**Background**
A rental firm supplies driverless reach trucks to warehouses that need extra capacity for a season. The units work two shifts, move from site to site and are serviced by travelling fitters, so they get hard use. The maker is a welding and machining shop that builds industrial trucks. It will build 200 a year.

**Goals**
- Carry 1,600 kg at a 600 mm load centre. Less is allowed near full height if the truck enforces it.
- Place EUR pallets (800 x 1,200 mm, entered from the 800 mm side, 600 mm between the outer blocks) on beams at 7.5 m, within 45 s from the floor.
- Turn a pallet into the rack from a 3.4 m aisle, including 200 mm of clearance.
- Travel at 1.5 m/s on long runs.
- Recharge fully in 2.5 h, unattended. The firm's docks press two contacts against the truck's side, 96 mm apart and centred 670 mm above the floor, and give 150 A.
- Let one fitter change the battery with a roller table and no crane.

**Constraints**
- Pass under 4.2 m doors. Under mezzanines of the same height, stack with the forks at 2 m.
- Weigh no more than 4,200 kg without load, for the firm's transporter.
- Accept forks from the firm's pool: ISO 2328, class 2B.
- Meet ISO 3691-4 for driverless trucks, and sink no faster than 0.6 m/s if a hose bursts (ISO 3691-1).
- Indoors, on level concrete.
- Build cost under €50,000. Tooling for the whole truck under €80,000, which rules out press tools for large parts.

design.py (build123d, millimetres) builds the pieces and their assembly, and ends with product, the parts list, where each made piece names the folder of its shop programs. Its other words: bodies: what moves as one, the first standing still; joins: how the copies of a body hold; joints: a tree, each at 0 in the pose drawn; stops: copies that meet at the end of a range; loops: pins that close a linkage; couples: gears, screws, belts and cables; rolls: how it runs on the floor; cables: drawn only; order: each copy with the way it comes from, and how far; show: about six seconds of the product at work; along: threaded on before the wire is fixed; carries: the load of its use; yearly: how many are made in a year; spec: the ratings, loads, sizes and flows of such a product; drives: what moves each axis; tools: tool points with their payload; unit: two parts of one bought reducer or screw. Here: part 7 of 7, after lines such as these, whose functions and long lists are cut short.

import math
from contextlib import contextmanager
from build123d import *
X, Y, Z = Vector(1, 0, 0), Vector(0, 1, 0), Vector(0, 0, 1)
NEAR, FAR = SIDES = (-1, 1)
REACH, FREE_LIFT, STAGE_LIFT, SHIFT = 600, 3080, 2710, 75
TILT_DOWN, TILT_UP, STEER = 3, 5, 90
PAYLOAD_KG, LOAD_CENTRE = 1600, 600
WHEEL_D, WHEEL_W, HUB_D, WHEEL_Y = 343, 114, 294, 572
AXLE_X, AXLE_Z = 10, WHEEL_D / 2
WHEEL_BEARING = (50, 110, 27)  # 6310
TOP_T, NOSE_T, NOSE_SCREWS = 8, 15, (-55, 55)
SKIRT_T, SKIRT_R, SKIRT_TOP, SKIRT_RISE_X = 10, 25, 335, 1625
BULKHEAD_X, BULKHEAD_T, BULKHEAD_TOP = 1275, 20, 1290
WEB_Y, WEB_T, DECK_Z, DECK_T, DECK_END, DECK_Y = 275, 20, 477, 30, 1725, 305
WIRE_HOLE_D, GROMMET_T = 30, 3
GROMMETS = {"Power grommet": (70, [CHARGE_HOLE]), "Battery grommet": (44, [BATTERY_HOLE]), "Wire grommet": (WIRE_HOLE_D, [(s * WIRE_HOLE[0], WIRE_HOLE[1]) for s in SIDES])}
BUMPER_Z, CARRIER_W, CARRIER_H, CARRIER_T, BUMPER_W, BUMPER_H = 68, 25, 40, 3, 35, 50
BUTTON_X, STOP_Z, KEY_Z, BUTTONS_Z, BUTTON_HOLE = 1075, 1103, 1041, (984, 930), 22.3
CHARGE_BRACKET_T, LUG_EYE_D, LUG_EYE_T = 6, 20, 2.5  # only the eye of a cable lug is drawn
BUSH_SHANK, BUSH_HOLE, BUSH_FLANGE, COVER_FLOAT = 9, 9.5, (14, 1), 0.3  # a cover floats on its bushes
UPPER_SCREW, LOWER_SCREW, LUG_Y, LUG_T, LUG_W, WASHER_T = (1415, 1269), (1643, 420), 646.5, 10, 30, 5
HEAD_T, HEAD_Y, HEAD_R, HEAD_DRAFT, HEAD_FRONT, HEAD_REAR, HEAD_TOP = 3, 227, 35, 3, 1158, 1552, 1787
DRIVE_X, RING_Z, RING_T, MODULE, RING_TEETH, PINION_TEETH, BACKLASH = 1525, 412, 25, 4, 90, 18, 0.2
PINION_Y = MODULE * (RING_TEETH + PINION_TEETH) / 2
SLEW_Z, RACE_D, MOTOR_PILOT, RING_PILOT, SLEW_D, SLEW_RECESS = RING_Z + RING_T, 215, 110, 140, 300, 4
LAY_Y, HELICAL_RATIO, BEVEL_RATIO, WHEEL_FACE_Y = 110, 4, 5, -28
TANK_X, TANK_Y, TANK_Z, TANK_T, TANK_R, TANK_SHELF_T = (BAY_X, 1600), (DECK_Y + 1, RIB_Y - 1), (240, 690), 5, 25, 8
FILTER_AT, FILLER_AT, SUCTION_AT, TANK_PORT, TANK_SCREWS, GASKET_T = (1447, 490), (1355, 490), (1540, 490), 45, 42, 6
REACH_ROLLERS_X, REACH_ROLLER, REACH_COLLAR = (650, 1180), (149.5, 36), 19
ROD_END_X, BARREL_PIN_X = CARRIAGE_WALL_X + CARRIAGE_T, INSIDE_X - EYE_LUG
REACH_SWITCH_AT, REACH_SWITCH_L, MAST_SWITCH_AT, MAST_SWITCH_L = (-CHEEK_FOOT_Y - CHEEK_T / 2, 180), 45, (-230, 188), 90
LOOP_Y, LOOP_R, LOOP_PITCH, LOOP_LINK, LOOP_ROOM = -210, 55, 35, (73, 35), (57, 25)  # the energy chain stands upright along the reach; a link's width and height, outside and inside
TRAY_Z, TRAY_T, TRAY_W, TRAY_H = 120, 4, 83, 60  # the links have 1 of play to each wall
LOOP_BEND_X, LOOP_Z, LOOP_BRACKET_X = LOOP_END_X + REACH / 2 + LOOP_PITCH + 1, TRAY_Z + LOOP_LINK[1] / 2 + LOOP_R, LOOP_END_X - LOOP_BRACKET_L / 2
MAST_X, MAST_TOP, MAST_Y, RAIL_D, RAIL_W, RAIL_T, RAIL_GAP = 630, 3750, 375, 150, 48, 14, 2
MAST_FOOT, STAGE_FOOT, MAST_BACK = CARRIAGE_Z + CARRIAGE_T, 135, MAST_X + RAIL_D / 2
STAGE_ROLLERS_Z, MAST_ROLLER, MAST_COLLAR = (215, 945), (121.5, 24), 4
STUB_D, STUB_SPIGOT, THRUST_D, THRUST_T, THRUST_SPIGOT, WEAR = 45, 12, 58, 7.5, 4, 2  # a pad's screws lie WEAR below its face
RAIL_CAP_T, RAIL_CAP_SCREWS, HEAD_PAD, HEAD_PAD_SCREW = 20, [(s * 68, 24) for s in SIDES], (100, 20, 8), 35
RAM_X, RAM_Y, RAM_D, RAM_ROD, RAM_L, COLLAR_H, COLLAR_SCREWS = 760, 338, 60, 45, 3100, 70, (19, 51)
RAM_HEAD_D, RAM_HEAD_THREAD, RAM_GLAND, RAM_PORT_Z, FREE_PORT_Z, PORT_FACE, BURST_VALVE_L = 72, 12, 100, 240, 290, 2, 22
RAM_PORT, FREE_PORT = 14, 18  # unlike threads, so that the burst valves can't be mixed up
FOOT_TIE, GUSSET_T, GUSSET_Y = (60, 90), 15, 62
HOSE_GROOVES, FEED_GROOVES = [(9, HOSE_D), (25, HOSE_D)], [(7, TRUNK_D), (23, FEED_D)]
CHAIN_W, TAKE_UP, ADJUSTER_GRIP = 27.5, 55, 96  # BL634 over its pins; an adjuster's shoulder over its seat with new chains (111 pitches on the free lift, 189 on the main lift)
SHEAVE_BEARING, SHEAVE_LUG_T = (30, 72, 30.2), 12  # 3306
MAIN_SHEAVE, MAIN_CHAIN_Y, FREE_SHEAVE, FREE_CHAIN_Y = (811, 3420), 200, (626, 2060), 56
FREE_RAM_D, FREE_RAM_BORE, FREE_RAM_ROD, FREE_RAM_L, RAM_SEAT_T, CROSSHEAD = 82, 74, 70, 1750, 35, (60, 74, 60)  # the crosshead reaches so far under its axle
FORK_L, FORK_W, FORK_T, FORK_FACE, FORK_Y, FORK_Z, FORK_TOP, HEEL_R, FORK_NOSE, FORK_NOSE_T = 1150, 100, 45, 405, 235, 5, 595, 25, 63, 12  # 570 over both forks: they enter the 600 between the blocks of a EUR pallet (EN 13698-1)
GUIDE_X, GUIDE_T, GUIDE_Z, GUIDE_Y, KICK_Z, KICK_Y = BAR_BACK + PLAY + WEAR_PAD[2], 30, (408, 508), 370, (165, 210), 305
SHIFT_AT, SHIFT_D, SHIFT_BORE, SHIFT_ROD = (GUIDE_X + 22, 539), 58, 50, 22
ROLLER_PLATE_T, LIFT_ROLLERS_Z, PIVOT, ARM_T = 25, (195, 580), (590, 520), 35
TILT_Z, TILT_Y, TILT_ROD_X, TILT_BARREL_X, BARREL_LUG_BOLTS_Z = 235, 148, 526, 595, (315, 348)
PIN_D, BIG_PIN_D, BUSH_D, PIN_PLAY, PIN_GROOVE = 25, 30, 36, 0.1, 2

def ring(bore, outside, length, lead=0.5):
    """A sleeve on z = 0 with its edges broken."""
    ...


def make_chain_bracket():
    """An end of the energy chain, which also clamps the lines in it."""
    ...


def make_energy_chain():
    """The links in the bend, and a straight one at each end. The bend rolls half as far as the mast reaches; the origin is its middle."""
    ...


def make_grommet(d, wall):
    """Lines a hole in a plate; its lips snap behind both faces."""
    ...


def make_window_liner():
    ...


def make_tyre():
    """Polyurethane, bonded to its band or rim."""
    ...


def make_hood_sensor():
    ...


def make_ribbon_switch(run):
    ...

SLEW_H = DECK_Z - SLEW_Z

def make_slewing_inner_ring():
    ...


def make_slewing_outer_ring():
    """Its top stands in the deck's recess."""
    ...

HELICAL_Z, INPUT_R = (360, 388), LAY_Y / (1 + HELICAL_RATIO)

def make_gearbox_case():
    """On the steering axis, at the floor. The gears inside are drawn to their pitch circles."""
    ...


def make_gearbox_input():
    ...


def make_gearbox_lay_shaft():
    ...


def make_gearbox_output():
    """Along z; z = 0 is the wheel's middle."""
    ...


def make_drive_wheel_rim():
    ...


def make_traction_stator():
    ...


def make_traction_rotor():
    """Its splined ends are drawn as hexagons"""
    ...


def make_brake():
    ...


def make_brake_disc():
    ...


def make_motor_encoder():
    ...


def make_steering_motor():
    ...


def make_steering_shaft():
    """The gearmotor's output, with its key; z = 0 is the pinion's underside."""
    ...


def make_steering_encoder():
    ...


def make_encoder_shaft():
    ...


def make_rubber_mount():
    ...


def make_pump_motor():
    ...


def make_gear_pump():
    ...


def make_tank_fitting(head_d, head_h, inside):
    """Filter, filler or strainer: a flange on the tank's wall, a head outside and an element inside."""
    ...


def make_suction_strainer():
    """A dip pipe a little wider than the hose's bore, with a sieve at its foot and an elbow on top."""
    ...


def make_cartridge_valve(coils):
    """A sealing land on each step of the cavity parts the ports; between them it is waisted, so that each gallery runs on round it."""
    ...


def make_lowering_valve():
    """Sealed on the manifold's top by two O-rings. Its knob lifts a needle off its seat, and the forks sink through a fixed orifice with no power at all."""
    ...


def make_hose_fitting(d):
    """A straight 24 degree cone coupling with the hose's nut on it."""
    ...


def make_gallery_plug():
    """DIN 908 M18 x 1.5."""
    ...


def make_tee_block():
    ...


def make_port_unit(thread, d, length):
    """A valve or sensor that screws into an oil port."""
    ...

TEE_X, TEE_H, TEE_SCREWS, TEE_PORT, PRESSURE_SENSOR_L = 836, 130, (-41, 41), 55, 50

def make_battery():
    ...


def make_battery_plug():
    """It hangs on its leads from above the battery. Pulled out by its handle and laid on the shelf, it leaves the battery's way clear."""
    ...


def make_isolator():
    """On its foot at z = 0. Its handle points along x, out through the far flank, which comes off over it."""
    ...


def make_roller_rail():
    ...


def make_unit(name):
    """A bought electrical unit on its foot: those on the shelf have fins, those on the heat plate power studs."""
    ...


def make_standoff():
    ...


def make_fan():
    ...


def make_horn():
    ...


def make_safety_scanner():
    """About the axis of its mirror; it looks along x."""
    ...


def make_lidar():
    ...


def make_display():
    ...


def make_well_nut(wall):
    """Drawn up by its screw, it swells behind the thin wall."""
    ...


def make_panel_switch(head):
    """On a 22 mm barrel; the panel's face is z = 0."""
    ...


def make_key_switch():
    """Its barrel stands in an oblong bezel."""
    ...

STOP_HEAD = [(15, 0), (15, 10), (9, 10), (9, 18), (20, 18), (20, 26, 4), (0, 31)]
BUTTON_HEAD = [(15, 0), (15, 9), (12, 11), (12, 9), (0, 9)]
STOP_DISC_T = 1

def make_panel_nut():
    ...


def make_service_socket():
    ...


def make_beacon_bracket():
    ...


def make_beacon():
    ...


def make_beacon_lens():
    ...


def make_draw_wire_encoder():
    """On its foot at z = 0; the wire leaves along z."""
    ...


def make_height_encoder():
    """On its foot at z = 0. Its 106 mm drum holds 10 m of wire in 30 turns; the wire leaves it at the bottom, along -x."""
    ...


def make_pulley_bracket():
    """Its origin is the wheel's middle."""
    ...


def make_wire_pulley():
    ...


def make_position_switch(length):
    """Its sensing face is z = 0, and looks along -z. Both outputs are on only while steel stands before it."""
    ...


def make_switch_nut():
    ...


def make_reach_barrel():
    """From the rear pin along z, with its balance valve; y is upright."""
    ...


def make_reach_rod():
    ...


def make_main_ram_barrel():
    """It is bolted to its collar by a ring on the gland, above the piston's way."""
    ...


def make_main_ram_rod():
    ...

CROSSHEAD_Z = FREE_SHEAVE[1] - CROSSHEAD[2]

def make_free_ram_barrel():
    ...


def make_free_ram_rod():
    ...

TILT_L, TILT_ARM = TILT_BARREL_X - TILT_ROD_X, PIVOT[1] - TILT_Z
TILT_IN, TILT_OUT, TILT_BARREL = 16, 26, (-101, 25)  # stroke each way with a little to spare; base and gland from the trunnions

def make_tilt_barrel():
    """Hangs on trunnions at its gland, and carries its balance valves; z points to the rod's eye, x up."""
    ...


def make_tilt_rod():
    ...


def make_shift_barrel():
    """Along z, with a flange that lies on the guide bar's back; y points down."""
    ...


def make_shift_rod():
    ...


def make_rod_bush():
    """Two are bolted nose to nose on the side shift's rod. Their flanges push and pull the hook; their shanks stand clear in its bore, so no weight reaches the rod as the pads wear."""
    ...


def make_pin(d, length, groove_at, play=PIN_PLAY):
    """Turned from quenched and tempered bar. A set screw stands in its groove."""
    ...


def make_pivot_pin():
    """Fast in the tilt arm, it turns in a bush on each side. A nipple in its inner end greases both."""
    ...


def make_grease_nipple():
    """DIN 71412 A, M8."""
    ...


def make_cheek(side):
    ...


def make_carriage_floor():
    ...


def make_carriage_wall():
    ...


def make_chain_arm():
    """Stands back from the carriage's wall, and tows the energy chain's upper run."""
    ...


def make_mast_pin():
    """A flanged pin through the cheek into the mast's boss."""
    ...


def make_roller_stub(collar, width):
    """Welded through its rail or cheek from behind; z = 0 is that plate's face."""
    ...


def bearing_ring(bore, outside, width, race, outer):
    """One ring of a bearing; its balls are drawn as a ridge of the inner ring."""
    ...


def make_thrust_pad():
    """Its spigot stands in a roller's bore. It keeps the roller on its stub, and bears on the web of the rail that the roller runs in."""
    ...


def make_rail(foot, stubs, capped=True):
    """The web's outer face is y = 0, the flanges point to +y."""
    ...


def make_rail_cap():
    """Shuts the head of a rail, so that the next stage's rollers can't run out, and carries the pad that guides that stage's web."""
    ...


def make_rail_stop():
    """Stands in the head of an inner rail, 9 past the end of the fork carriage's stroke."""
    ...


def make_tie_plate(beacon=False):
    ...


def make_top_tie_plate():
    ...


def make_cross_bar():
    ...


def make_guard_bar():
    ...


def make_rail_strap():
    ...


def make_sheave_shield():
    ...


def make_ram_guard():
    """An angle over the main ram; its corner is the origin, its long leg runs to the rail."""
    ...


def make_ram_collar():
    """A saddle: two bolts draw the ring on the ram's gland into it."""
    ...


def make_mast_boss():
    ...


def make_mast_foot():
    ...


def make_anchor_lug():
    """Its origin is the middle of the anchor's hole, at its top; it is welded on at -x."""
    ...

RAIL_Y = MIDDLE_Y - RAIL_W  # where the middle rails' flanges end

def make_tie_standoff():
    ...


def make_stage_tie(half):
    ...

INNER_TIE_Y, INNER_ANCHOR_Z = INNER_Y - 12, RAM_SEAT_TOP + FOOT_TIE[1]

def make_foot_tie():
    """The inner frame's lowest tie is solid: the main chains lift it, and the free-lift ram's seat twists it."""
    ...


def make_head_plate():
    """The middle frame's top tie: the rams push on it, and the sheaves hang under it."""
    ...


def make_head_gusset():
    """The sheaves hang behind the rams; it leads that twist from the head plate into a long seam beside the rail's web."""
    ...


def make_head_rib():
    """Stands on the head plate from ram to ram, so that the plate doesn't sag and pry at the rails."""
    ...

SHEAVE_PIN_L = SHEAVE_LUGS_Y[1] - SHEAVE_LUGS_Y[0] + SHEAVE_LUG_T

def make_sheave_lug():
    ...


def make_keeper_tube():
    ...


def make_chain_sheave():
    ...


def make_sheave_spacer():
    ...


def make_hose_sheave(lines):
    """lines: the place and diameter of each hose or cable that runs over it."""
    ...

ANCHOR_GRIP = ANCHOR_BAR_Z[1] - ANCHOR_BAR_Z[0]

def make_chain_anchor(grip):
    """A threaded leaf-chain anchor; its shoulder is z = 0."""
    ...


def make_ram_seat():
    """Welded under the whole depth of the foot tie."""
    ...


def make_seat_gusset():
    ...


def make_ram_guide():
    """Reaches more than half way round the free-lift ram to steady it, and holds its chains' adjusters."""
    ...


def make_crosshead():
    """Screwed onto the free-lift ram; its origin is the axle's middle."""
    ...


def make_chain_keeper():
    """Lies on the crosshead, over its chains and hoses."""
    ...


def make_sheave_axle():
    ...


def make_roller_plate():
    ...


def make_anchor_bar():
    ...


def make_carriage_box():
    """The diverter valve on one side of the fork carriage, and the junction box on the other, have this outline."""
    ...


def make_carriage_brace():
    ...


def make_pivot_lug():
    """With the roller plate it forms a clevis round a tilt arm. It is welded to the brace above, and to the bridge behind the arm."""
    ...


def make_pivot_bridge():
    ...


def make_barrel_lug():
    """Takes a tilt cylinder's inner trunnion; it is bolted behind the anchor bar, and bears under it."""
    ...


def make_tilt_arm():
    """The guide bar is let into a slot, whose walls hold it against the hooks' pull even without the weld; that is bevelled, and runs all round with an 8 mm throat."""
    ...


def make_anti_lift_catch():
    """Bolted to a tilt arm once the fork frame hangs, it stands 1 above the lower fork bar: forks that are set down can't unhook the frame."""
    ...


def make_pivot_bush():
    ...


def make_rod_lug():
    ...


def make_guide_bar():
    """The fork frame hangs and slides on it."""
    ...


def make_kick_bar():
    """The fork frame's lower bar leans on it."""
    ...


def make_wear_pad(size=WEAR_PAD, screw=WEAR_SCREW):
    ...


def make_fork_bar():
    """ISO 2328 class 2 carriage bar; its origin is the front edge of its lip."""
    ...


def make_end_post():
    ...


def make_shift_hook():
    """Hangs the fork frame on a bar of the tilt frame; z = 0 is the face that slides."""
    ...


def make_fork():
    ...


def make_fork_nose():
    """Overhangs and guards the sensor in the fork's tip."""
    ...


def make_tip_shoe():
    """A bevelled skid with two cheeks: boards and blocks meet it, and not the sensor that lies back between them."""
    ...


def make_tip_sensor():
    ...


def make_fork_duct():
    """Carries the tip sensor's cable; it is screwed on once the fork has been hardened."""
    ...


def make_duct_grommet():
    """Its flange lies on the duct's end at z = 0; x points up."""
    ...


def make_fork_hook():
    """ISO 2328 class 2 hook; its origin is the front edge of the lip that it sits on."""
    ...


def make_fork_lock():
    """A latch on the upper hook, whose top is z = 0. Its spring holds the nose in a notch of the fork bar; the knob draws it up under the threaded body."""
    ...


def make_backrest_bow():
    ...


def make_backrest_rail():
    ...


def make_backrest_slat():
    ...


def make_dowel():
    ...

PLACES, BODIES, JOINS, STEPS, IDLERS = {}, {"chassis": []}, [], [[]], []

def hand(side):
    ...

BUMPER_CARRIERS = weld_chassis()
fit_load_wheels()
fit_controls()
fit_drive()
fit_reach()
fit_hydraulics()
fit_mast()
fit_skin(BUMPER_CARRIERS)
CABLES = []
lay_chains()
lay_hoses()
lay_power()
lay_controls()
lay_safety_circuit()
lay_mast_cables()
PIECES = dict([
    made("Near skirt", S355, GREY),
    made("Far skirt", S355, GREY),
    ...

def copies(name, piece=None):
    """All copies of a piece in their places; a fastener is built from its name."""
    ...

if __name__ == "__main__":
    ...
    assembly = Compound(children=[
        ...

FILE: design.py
        *copies("Pivot pin", make_pivot_pin()),  # Pivot pin
        *copies("Rod bush", make_rod_bush()),  # Rod bush
        *copies("Sheave pin", make_pin(BIG_PIN_D, SHEAVE_PIN_L, SHEAVE_LUG_T / 2, play=0)),  # Sheave pin
        *copies("Near cheek", make_cheek(NEAR)),  # Near cheek
        *copies("Far cheek", make_cheek(FAR)),  # Far cheek
        *copies("Carriage floor", make_carriage_floor()),  # Carriage floor
        *copies("Carriage wall", make_carriage_wall()),  # Carriage wall
        *copies("Chain arm", make_chain_arm()),  # Chain arm
        *copies("Mast pin", make_mast_pin()),  # Mast pin
        *copies("Reach stub", make_roller_stub(REACH_COLLAR, REACH_ROLLER[1])),  # Reach stub
        *copies("Mast stub", make_roller_stub(MAST_COLLAR, MAST_ROLLER[1])),  # Mast stub
        *copies("Thrust pad", make_thrust_pad()),  # Thrust pad
        *copies("Outer rail", make_rail(MAST_FOOT, [])),  # Outer rail
        *copies("Stage rail", make_rail(STAGE_FOOT, STAGE_ROLLERS_Z)),  # Stage rail
        *copies("Inner rail", make_rail(STAGE_FOOT, STAGE_ROLLERS_Z, capped=False)),  # Inner rail
        *copies("Rail cap", make_rail_cap()),  # Rail cap
        *copies("Head pad", make_wear_pad(HEAD_PAD, HEAD_PAD_SCREW)),  # Head pad
        *copies("Rail stop", make_rail_stop()),  # Rail stop
        *copies("Tie plate", make_tie_plate()),  # Tie plate
        *copies("Beacon tie plate", make_tie_plate(beacon=True)),  # Beacon tie plate
        *copies("Top tie plate", make_top_tie_plate()),  # Top tie plate
        *copies("Cross bar", make_cross_bar()),  # Cross bar
        *copies("Guard bar", make_guard_bar()),  # Guard bar
        *copies("Rail strap", make_rail_strap()),  # Rail strap
        *copies("Sheave shield", make_sheave_shield()),  # Sheave shield
        *copies("Beacon bracket", make_beacon_bracket()),  # Beacon bracket
        *copies("Ram guard", make_ram_guard()),  # Ram guard
        *copies("Ram collar", make_ram_collar()),  # Ram collar
        *copies("Mast boss", make_mast_boss()),  # Mast boss
        *copies("Mast foot", make_mast_foot()),  # Mast foot
        *copies("Anchor lug", make_anchor_lug()),  # Anchor lug
        *copies("Tie standoff", make_tie_standoff()),  # Tie standoff
        *copies("Middle tie", make_stage_tie(RAIL_Y)),  # Middle tie
        *copies("Inner tie", make_stage_tie(INNER_TIE_Y)),  # Inner tie
        *copies("Foot tie", make_foot_tie()),  # Foot tie
        *copies("Head plate", make_head_plate()),  # Head plate
        *copies("Head gusset", make_head_gusset()),  # Head gusset
        *copies("Head rib", make_head_rib()),  # Head rib
        *copies("Sheave lug", make_sheave_lug()),  # Sheave lug
        *copies("Keeper tube", make_keeper_tube()),  # Keeper tube
        *copies("Chain sheave", make_chain_sheave()),  # Chain sheave
        *copies("Sheave spacer", make_sheave_spacer()),  # Sheave spacer
        *copies("Feed sheave", make_hose_sheave(FEED_GROOVES)),  # Feed sheave
        *copies("Hose sheave", make_hose_sheave(HOSE_GROOVES)),  # Hose sheave
        *copies("Ram seat", make_ram_seat()),  # Ram seat
        *copies("Seat gusset", make_seat_gusset()),  # Seat gusset
        *copies("Ram guide", make_ram_guide()),  # Ram guide
        *copies("Crosshead", make_crosshead()),  # Crosshead
        *copies("Chain keeper", make_chain_keeper()),  # Chain keeper
        *copies("Sheave axle", make_sheave_axle()),  # Sheave axle
        *copies("Roller plate", make_roller_plate()),  # Roller plate
        *copies("Anchor bar", make_anchor_bar()),  # Anchor bar
        *copies("Carriage brace", make_carriage_brace()),  # Carriage brace
        *copies("Pivot lug", make_pivot_lug()),  # Pivot lug
        *copies("Pivot bridge", make_pivot_bridge()),  # Pivot bridge
        *copies("Barrel lug", make_barrel_lug()),  # Barrel lug
        *copies("Tilt arm", make_tilt_arm()),  # Tilt arm
        *copies("Anti-lift catch", make_anti_lift_catch()),  # Anti-lift catch
        *copies("Pivot bush", make_pivot_bush()),  # Pivot bush
        *copies("Rod lug", make_rod_lug()),  # Rod lug
        *copies("Guide bar", make_guide_bar()),  # Guide bar
        *copies("Kick bar", make_kick_bar()),  # Kick bar
        *copies("Wear pad", make_wear_pad()),  # Wear pad
        *copies("Fork bar", make_fork_bar()),  # Fork bar
        *copies("End post", make_end_post()),  # End post
        *copies("Shift hook", make_shift_hook()),  # Shift hook
        *copies("Fork", make_fork()),  # Fork
        *copies("Fork nose", make_fork_nose()),  # Fork nose
        *copies("Tip shoe", make_tip_shoe()),  # Tip shoe
        *copies("Fork duct", make_fork_duct()),  # Fork duct
        *copies("Fork hook", make_fork_hook()),  # Fork hook
        *copies("Backrest bow", make_backrest_bow()),  # Backrest bow
        *copies("Backrest rail", make_backrest_rail()),  # Backrest rail
        *copies("Backrest slat", make_backrest_slat()),  # Backrest slat
        *copies("Hood sensor", make_hood_sensor()),  # Hood sensor
        *copies("Side ribbon switch", make_ribbon_switch("side")),  # Side ribbon switch
        *copies("Corner ribbon switch", make_ribbon_switch("corner")),  # Corner ribbon switch
        *copies("Rear ribbon switch", make_ribbon_switch("rear")),  # Rear ribbon switch
        *copies("Wheel bearing inner ring", bearing_ring(*WHEEL_BEARING, 78, False)),  # Wheel bearing inner ring
        *copies("Wheel bearing outer ring", bearing_ring(*WHEEL_BEARING, 78, True)),  # Wheel bearing outer ring
        *copies("Sheave bearing inner ring", bearing_ring(*SHEAVE_BEARING, 46, False)),  # Sheave bearing inner ring
        *copies("Sheave bearing outer ring", bearing_ring(*SHEAVE_BEARING, 46, True)),  # Sheave bearing outer ring
        *copies("Reach roller inner ring", bearing_ring(STUB_D, *REACH_ROLLER, 76, False)),  # Reach roller inner ring
        *copies("Reach roller", bearing_ring(STUB_D, *REACH_ROLLER, 76, True)),  # Reach roller
        *copies("Mast roller inner ring", bearing_ring(STUB_D, *MAST_ROLLER, 70, False)),  # Mast roller inner ring
        *copies("Mast roller", bearing_ring(STUB_D, *MAST_ROLLER, 70, True)),  # Mast roller
        *copies("Slewing inner ring", make_slewing_inner_ring()),  # Slewing inner ring
        *copies("Slewing outer ring", make_slewing_outer_ring()),  # Slewing outer ring
        *copies("Gearbox case", make_gearbox_case()),  # Gearbox case
        *copies("Gearbox input", make_gearbox_input()),  # Gearbox input
        *copies("Gearbox lay shaft", make_gearbox_lay_shaft()),  # Gearbox lay shaft
        *copies("Gearbox output", make_gearbox_output()),  # Gearbox output
        *copies("Drive wheel rim", make_drive_wheel_rim()),  # Drive wheel rim
        *copies("Drive tyre", make_tyre()),  # Drive tyre
        *copies("Traction stator", make_traction_stator()),  # Traction stator
        *copies("Traction rotor", make_traction_rotor()),  # Traction rotor
        *copies("Brake", make_brake()),  # Brake
        *copies("Brake disc", make_brake_disc()),  # Brake disc
        *copies("Motor encoder", make_motor_encoder()),  # Motor encoder
        *copies("Steering motor", make_steering_motor()),  # Steering motor
        *copies("Steering shaft", make_steering_shaft()),  # Steering shaft
        *copies("Steering encoder", make_steering_encoder()),  # Steering encoder
        *copies("Encoder shaft", make_encoder_shaft()),  # Encoder shaft
        *copies("Rubber mount", make_rubber_mount()),  # Rubber mount
        *copies("Pump motor", make_pump_motor()),  # Pump motor
        *copies("Gear pump", make_gear_pump()),  # Gear pump
        *copies("Return filter", make_tank_fitting(56, 80, 340)),  # Return filter
        *copies("Filler cap", make_tank_fitting(54, 45, 60)),  # Filler cap
        *copies("Suction strainer", make_suction_strainer()),  # Suction strainer
        *copies("Relief valve", make_cartridge_valve(1)),  # Relief valve
        *copies("Cartridge valve", make_cartridge_valve(2)),  # Cartridge valve
        *copies("Supply fitting", make_hose_fitting(18)),  # Supply fitting
        *copies("Gallery plug", make_gallery_plug()),  # Gallery plug
        *copies("Work fitting", make_hose_fitting(14)),  # Work fitting
        *copies("Tee block", make_tee_block()),  # Tee block
        *copies("Burst valve", make_port_unit(FREE_PORT, 20, BURST_VALVE_L)),  # Burst valve
        *copies("Main burst valve", make_port_unit(RAM_PORT, 20, BURST_VALVE_L)),  # Main burst valve
        *copies("Lowering valve", make_lowering_valve()),  # Lowering valve
        *copies("Pressure sensor", make_port_unit(14, 21, PRESSURE_SENSOR_L)),  # Pressure sensor
        *copies("Battery", make_battery()),  # Battery
        *copies("Battery plug", make_battery_plug()),  # Battery plug
        *copies("Isolator", make_isolator()),  # Isolator
        *copies("Roller rail", make_roller_rail()),  # Roller rail
        *copies("Charge contactor", make_unit("Charge contactor")),  # Charge contactor
        *copies("Main contactor", make_unit("Main contactor")),  # Main contactor
        *copies("Key contactor", make_unit("Key contactor")),  # Key contactor
        *copies("Fuse holder", make_unit("Fuse holder")),  # Fuse holder
        *copies("Steering fuse", make_unit("Steering fuse")),  # Steering fuse
        *copies("Charge fuse", make_unit("Charge fuse")),  # Charge fuse
        *copies("Control fuse", make_unit("Control fuse")),  # Control fuse
        *copies("Pump inverter", make_unit("Pump inverter")),  # Pump inverter
        *copies("Traction inverter", make_unit("Traction inverter")),  # Traction inverter
        *copies("Steering drive", make_unit("Steering drive")),  # Steering drive
        *copies("Navigation computer", make_unit("Navigation computer")),  # Navigation computer
        *copies("Ethernet switch", make_unit("Ethernet switch")),  # Ethernet switch
        *copies("Safety controller", make_unit("Safety controller")),  # Safety controller
        *copies("Converter", make_unit("Converter")),  # Converter
        *copies("Standoff", make_standoff()),  # Standoff
        *copies("Fan", make_fan()),  # Fan
        *copies("Horn", make_horn()),  # Horn
        *copies("Safety scanner", make_safety_scanner()),  # Safety scanner
        *copies("Lidar", make_lidar()),  # Lidar
        *copies("Display", make_display()),  # Display
        *copies("Stop button", make_panel_switch(STOP_HEAD)),  # Stop button
        *copies("Key switch", make_key_switch()),  # Key switch
        *copies("Push button", make_panel_switch(BUTTON_HEAD)),  # Push button
        *copies("Stop disc", ring(BUTTON_HOLE, 60, STOP_DISC_T, 0)),  # Stop disc
        *copies("Panel nut", make_panel_nut()),  # Panel nut
        *copies("Service socket", make_service_socket()),  # Service socket
        *copies("Beacon", make_beacon()),  # Beacon
        *copies("Beacon lens", make_beacon_lens()),  # Beacon lens
        *copies("Draw-wire encoder", make_draw_wire_encoder()),  # Draw-wire encoder
        *copies("Height encoder", make_height_encoder()),  # Height encoder
        *copies("Pulley bracket", make_pulley_bracket()),  # Pulley bracket
        *copies("Wire pulley", make_wire_pulley()),  # Wire pulley
        *copies("Reach switch", make_position_switch(REACH_SWITCH_L)),  # Reach switch
        *copies("Mast switch", make_position_switch(MAST_SWITCH_L)),  # Mast switch
        *copies("Switch nut", make_switch_nut()),  # Switch nut
        *copies("Grease nipple", make_grease_nipple()),  # Grease nipple
        *copies("Rubber washer", ring(BUSH_SHANK, 18, WASHER_T, 0)),  # Rubber washer
        *copies("Tank well nut", make_well_nut(TANK_T)),  # Tank well nut
        *copies("Tank gasket", ring(TANK_PORT, 62, GASKET_T, 0)),  # Tank gasket
        *copies("Well nut", make_well_nut(HEAD_T)),  # Well nut
        *copies("Power grommet", make_grommet(GROMMETS["Power grommet"][0], BULKHEAD_T)),  # Power grommet
        *copies("Battery grommet", make_grommet(GROMMETS["Battery grommet"][0], BULKHEAD_T)),  # Battery grommet
        *copies("Wire grommet", make_grommet(WIRE_HOLE_D, BULKHEAD_T)),  # Wire grommet
        *copies("Floor grommet", make_grommet(WIRE_HOLE_D, TOP_T)),  # Floor grommet
        *copies("Window liner", make_window_liner()),  # Window liner
        *copies("Duct grommet", make_duct_grommet()),  # Duct grommet
        *copies("Cable lug", ring(8.4, LUG_EYE_D, LUG_EYE_T, 0)),  # Cable lug
        *copies("Cable sleeve", ring(6, 10.08, SKIRT_T + CARRIER_W, 0)),  # Cable sleeve
        *copies("Reach barrel", make_reach_barrel()),  # Reach barrel
        *copies("Reach rod", make_reach_rod()),  # Reach rod
        *copies("Main ram barrel", make_main_ram_barrel()),  # Main ram barrel
        *copies("Main ram rod", make_main_ram_rod()),  # Main ram rod
        *copies("Free ram barrel", make_free_ram_barrel()),  # Free ram barrel
        *copies("Free ram rod", make_free_ram_rod()),  # Free ram rod
        *copies("Tilt barrel", make_tilt_barrel()),  # Tilt barrel
        *copies("Tilt rod", make_tilt_rod()),  # Tilt rod
        *copies("Shift barrel", make_shift_barrel()),  # Shift barrel
        *copies("Shift rod", make_shift_rod()),  # Shift rod
        *copies("Chain anchor", make_chain_anchor(ANCHOR_GRIP)),  # Chain anchor
        *copies("Foot anchor", make_chain_anchor(FOOT_TIE[1])),  # Foot anchor
        *copies("Chain adjuster", make_chain_anchor(ADJUSTER_GRIP)),  # Chain adjuster
        *copies("Energy chain", make_energy_chain()),  # Energy chain
        *copies("Fixed chain bracket", make_chain_bracket()),  # Fixed chain bracket
        *copies("Moving chain bracket", make_chain_bracket()),  # Moving chain bracket
        *copies("Diverter valve", make_carriage_box()),  # Diverter valve
        *copies("Junction box", make_carriage_box()),  # Junction box
        *copies("Tip sensor", make_tip_sensor()),  # Tip sensor
        *copies("Fork lock", make_fork_lock()),  # Fork lock
        *copies("Button screw M4x10"),  # Button screw M4x10
        *copies("Button screw M4x16"),  # Button screw M4x16
        *copies("Button screw M5x25"),  # Button screw M5x25
        *copies("Button screw M6x10"),  # Button screw M6x10
        *copies("Button screw M6x16"),  # Button screw M6x16
        *copies("Button screw M6x20"),  # Button screw M6x20
        *copies("Button screw M6x30"),  # Button screw M6x30
        *copies("Button screw M8x35"),  # Button screw M8x35
        *copies("Cap screw M3x6"),  # Cap screw M3x6
        *copies("Cap screw M4x12"),  # Cap screw M4x12
        *copies("Cap screw M4x25"),  # Cap screw M4x25
        *copies("Cap screw M4x35"),  # Cap screw M4x35
        *copies("Cap screw M5x12"),  # Cap screw M5x12
        *copies("Cap screw M5x16"),  # Cap screw M5x16
        *copies("Cap screw M6x16"),  # Cap screw M6x16
        *copies("Cap screw M6x25"),  # Cap screw M6x25
        *copies("Cap screw M6x45"),  # Cap screw M6x45
        *copies("Cap screw M6x75"),  # Cap screw M6x75
        *copies("Cap screw M8x16"),  # Cap screw M8x16
        *copies("Cap screw M8x25"),  # Cap screw M8x25
        *copies("Cap screw M8x30"),  # Cap screw M8x30
        *copies("Cap screw M8x35"),  # Cap screw M8x35
        *copies("Cap screw M8x80"),  # Cap screw M8x80
        *copies("Cap screw M8x110"),  # Cap screw M8x110
        *copies("Cap screw M8x120"),  # Cap screw M8x120
        *copies("Cap screw M10x30"),  # Cap screw M10x30
        *copies("Cap screw M10x40"),  # Cap screw M10x40
        *copies("Cap screw M10x65"),  # Cap screw M10x65
        *copies("Cap screw M12x35"),  # Cap screw M12x35
        *copies("Cap screw M12x55"),  # Cap screw M12x55
        *copies("Cap screw M12x120"),  # Cap screw M12x120
        *copies("Countersunk screw M5x10"),  # Countersunk screw M5x10
        *copies("Countersunk screw M5x16"),  # Countersunk screw M5x16
        *copies("Countersunk screw M8x25"),  # Countersunk screw M8x25
        *copies("Countersunk screw M8x30"),  # Countersunk screw M8x30
        *copies("Countersunk screw M10x35"),  # Countersunk screw M10x35
        *copies("Dowel 4x16", make_dowel()),  # Dowel 4x16
        *copies("Hex bolt M8x16"),  # Hex bolt M8x16
        *copies("Hex bolt M8x20"),  # Hex bolt M8x20
        *copies("Hex bolt M10x25"),  # Hex bolt M10x25
        *copies("Hex bolt M10x30"),  # Hex bolt M10x30
        *copies("Hex bolt M12x30"),  # Hex bolt M12x30
        *copies("Hex bolt M12x50"),  # Hex bolt M12x50
        *copies("Hex bolt M12x80"),  # Hex bolt M12x80
        *copies("Hex bolt M16x40"),  # Hex bolt M16x40
        *copies("Hex bolt M16x50"),  # Hex bolt M16x50
        *copies("Hex bolt M16x60"),  # Hex bolt M16x60
        *copies("Nut M4"),  # Nut M4
        *copies("Nut M8"),  # Nut M8
        *copies("Nut M16"),  # Nut M16
        *copies("Set screw M5x10"),  # Set screw M5x10
        *copies("Set screw M6x12"),  # Set screw M6x12
    ])


def hinge(name, on, point, axis, moves=None, **more):
    return {"name": name, "type": "hinge", "on": on, "moves": moves or name, "at": point, "axis": axis, **more}


def slide(name, on, moves, point, axis, travel, **more):
    return {"name": name, "type": "slide", "on": on, "moves": moves, "at": point, "axis": axis, "range": travel, **more}


def ends(joint, travel, barrel, rod_copy):
    return [{"joint": joint, "at": end, "between": [rod_copy, barrel]} for end in travel]


WORKING_BAR, RELIEF_BAR = 170, 200  # at 170 bar the 8.6 kW motor turns the 14 cm3 pump at 1900 rpm: 25 litres a minute


def pushes(area, lever=1):
    """What cylinders of that area give at the working pressure and at the relief valve's."""
    return {word: round(area * bar / 10 * lever, -2) for word, bar in (("rated", WORKING_BAR), ("peak", RELIEF_BAR))}


def piston(bore, rod_d=0):
    return math.pi * (bore ** 2 - rod_d ** 2) / 4


RAISED = {"free lift": 600}  # the forks clear the outriggers and the floor before they tilt or shift

product = {
    "name": "Driverless reach truck 1.6 t",
    "yearly": 200,
    "pieces": PIECES,
    "bodies": BODIES,
    "joins": JOINS,
    "joints": [
        hinge("steering", "chassis", (DRIVE_X, 0, SLEW_Z + SLEW_H / 2), Z, "drive unit", range=[-STEER, STEER]),
        hinge("traction", "drive unit", (DRIVE_X, 0, AXLE_Z), -Y, "drive wheel"),
        hinge("lay shaft", "drive unit", (DRIVE_X, LAY_Y, HELICAL_Z[0]), Z),
        hinge("traction rotor", "drive unit", (DRIVE_X, 0, HELICAL_Z[1]), Z),
        hinge("steering pinion", "chassis", (DRIVE_X, -PINION_Y, DECK_Z), Z),
        hinge("sensor pinion", "chassis", (DRIVE_X, PINION_Y, DECK_Z), Z),
        *[hinge(f"{hand(s).lower()} wheel", "chassis", (AXLE_X, s * (WHEEL_Y + WHEEL_W / 2), AXLE_Z), -Y) for s in SIDES],
        slide("reach", "chassis", "reach carriage", (ROD_END_X, 0, AXLE_Z), -X, [0, REACH]),
        slide("chain bend", "chassis", "chain bend", (LOOP_BEND_X, LOOP_Y, TRAY_Z), -X, [0, REACH / 2], lifts_off=True),  # it only lies in its trough
        slide("main lift", "reach carriage", "middle mast", (MAST_X, 0, STAGE_ROLLERS_Z[1]), Z, [0, STAGE_LIFT]),
        slide("inner lift", "middle mast", "inner mast", (MAST_X, 0, STAGE_ROLLERS_Z[1]), Z, [0, STAGE_LIFT]),
        slide("free lift", "inner mast", "fork carriage", (MAST_X, 0, LIFT_ROLLERS_Z[1]), Z, [0, FREE_LIFT]),
        slide("free-lift ram", "inner mast", "ram head", (FREE_SHEAVE[0], 0, CROSSHEAD_Z), Z, [0, FREE_LIFT / 2]),
        hinge("fork tilt", "fork carriage", (PIVOT[0], 0, PIVOT[1]), Y, "tilt frame", range=[-TILT_DOWN, TILT_UP], after=RAISED),
        slide("side shift", "tilt frame", "fork frame", (SHIFT_AT[0], 0, GUIDE_Z[1]), Y, [-SHIFT, SHIFT], after=RAISED),
        *[hinge(f"{hand(s).lower()} tilt barrel", "fork carriage", (TILT_BARREL_X, s * TILT_Y, TILT_Z), Y, range=[-3.5, 4.5]) for s in SIDES],
        *[slide(f"{side} tilt rod", f"{side} tilt barrel", f"{side} tilt rod", (TILT_BARREL_X, s * TILT_Y, TILT_Z), -X, [-TILT_IN, TILT_OUT]) for s, side in zip(SIDES, ("near", "far"))],
        *IDLERS,
    ],
    "stops": [
        *ends("reach", (0, REACH), "Reach barrel-1", "Reach rod-1"),
        *ends("main lift", (0, STAGE_LIFT), "Main ram barrel-1", "Main ram rod-1"),
        *ends("free lift", (0, FREE_LIFT), "Free ram barrel-1", "Free ram rod-1"),
        *ends("side shift", (-SHIFT, SHIFT), "Shift barrel-1", "Shift rod-1"),
    ],
    "loops": [{"between": [f"{hand(s).lower()} tilt rod", "tilt frame"], "at": (TILT_ROD_X, s * TILT_Y, TILT_Z), "axis": Y} for s in SIDES],
    "couples": [
        {"follows": "steering pinion", "drive": "steering", "ratio": -RING_TEETH / PINION_TEETH, "between": ["Steering pinion-1", "Ring gear-1"]},
        {"follows": "sensor pinion", "drive": "steering", "ratio": -RING_TEETH / PINION_TEETH, "between": ["Sensor pinion-1", "Ring gear-1"]},
        {"follows": "lay shaft", "drive": "traction", "ratio": -BEVEL_RATIO, "between": ["Gearbox lay shaft-1", "Gearbox output-1"], "unit": True},
        {"follows": "traction rotor", "drive": "lay shaft", "ratio": -HELICAL_RATIO, "between": ["Gearbox input-1", "Gearbox lay shaft-1"], "unit": True},
        {"follows": "inner lift", "drive": "main lift", "ratio": 1, "cable": True},
        {"follows": "chain bend", "drive": "reach", "ratio": 0.5, "cable": True},
        {"follows": "free-lift ram", "drive": "free lift", "ratio": 0.5, "cable": True},
    ],
    "rolls": {"along": -X, "wheels": [["traction", "Drive tyre-1"], ["near wheel", "Load tyre-1"], ["far wheel", "Load tyre-2"]]},

    "drives": [
        # 6.5 kW at 1860 rpm is 33 N m, through 20:1; 0.75 kW at 3000 rpm is 2.4 N m, through 50:1 and 5:1
        {"joint": "traction", "by": ["Traction stator-1", "Traction rotor-1"], "rated": 630, "peak": 1500, "speed": 560, "brake": True, "with": "steering"},
        {"joint": "steering", "by": ["Steering motor-1", "Steering shaft-1"], "rated": 500, "peak": 1000, "speed": 45},
        # the cylinders have no brakes: their seat and balance valves hold them
        # main lift and tilt each have two cylinders side by side, and "by" names the near one
        # reach and side shift are rated on the ring face; one pump feeds all, so each speed holds for one axis at a time
        {"joint": "reach", "by": ["Reach barrel-1", "Reach rod-1"], **pushes(piston(50, 32)), "speed": 150, "brake": True},
        {"joint": "main lift", "by": ["Main ram barrel-1", "Main ram rod-1"], **pushes(2 * piston(RAM_ROD)), "speed": 130, "brake": True},
        {"joint": "free lift", "by": ["Free ram barrel-1", "Free ram rod-1"], **pushes(piston(FREE_RAM_ROD), 1 / 2), "speed": 215, "brake": True},
        {"joint": "fork tilt", "by": ["Tilt barrel-1", "Tilt rod-1"], **pushes(2 * piston(50), TILT_ARM / 1000), "speed": 2, "brake": True},
        {"joint": "side shift", "by": ["Shift barrel-1", "Shift rod-1"], **pushes(piston(SHIFT_BORE, SHIFT_ROD)), "speed": 50, "brake": True},
    ],
    # the rating holds at a 600 mm load centre; near the top of the lift the controller allows less
    "tools": [{"on": "Fork-1", "at": (FORK_FACE - LOAD_CENTRE, 0, FORK_Z + FORK_T), "payload_kg": PAYLOAD_KG}],
    "carries": [{"on": ["Fork-1", "Fork-2"], "newtons": round(PAYLOAD_KG * 9.81, -2)}],
    "cables": CABLES,
    "order": STEPS[0],
    "show": [
        {"move": {"roll": 500, "free lift": 600}, "seconds": 1},
        {"move": {"free lift": FREE_LIFT, "steering": 45}, "seconds": 1.2},
        {"move": {"main lift": 1400, "side shift": 60, "steering": 0}, "seconds": 1},
        {"move": {"reach": REACH, "fork tilt": -2}, "seconds": 0.8},
        {"move": {"main lift": 1450, "fork tilt": 4}, "seconds": 0.5},
        {"move": {"reach": 0, "side shift": 0}, "seconds": 0.8},
        {"move": {"main lift": 0}, "seconds": 0.7},
        {"move": {"free lift": 0, "fork tilt": 0, "roll": 0}, "seconds": 1},
    ],
    "spec": {"size": [2580, 1440, MAST_TOP], "grams": 3550000, "volts": 51.2},
}
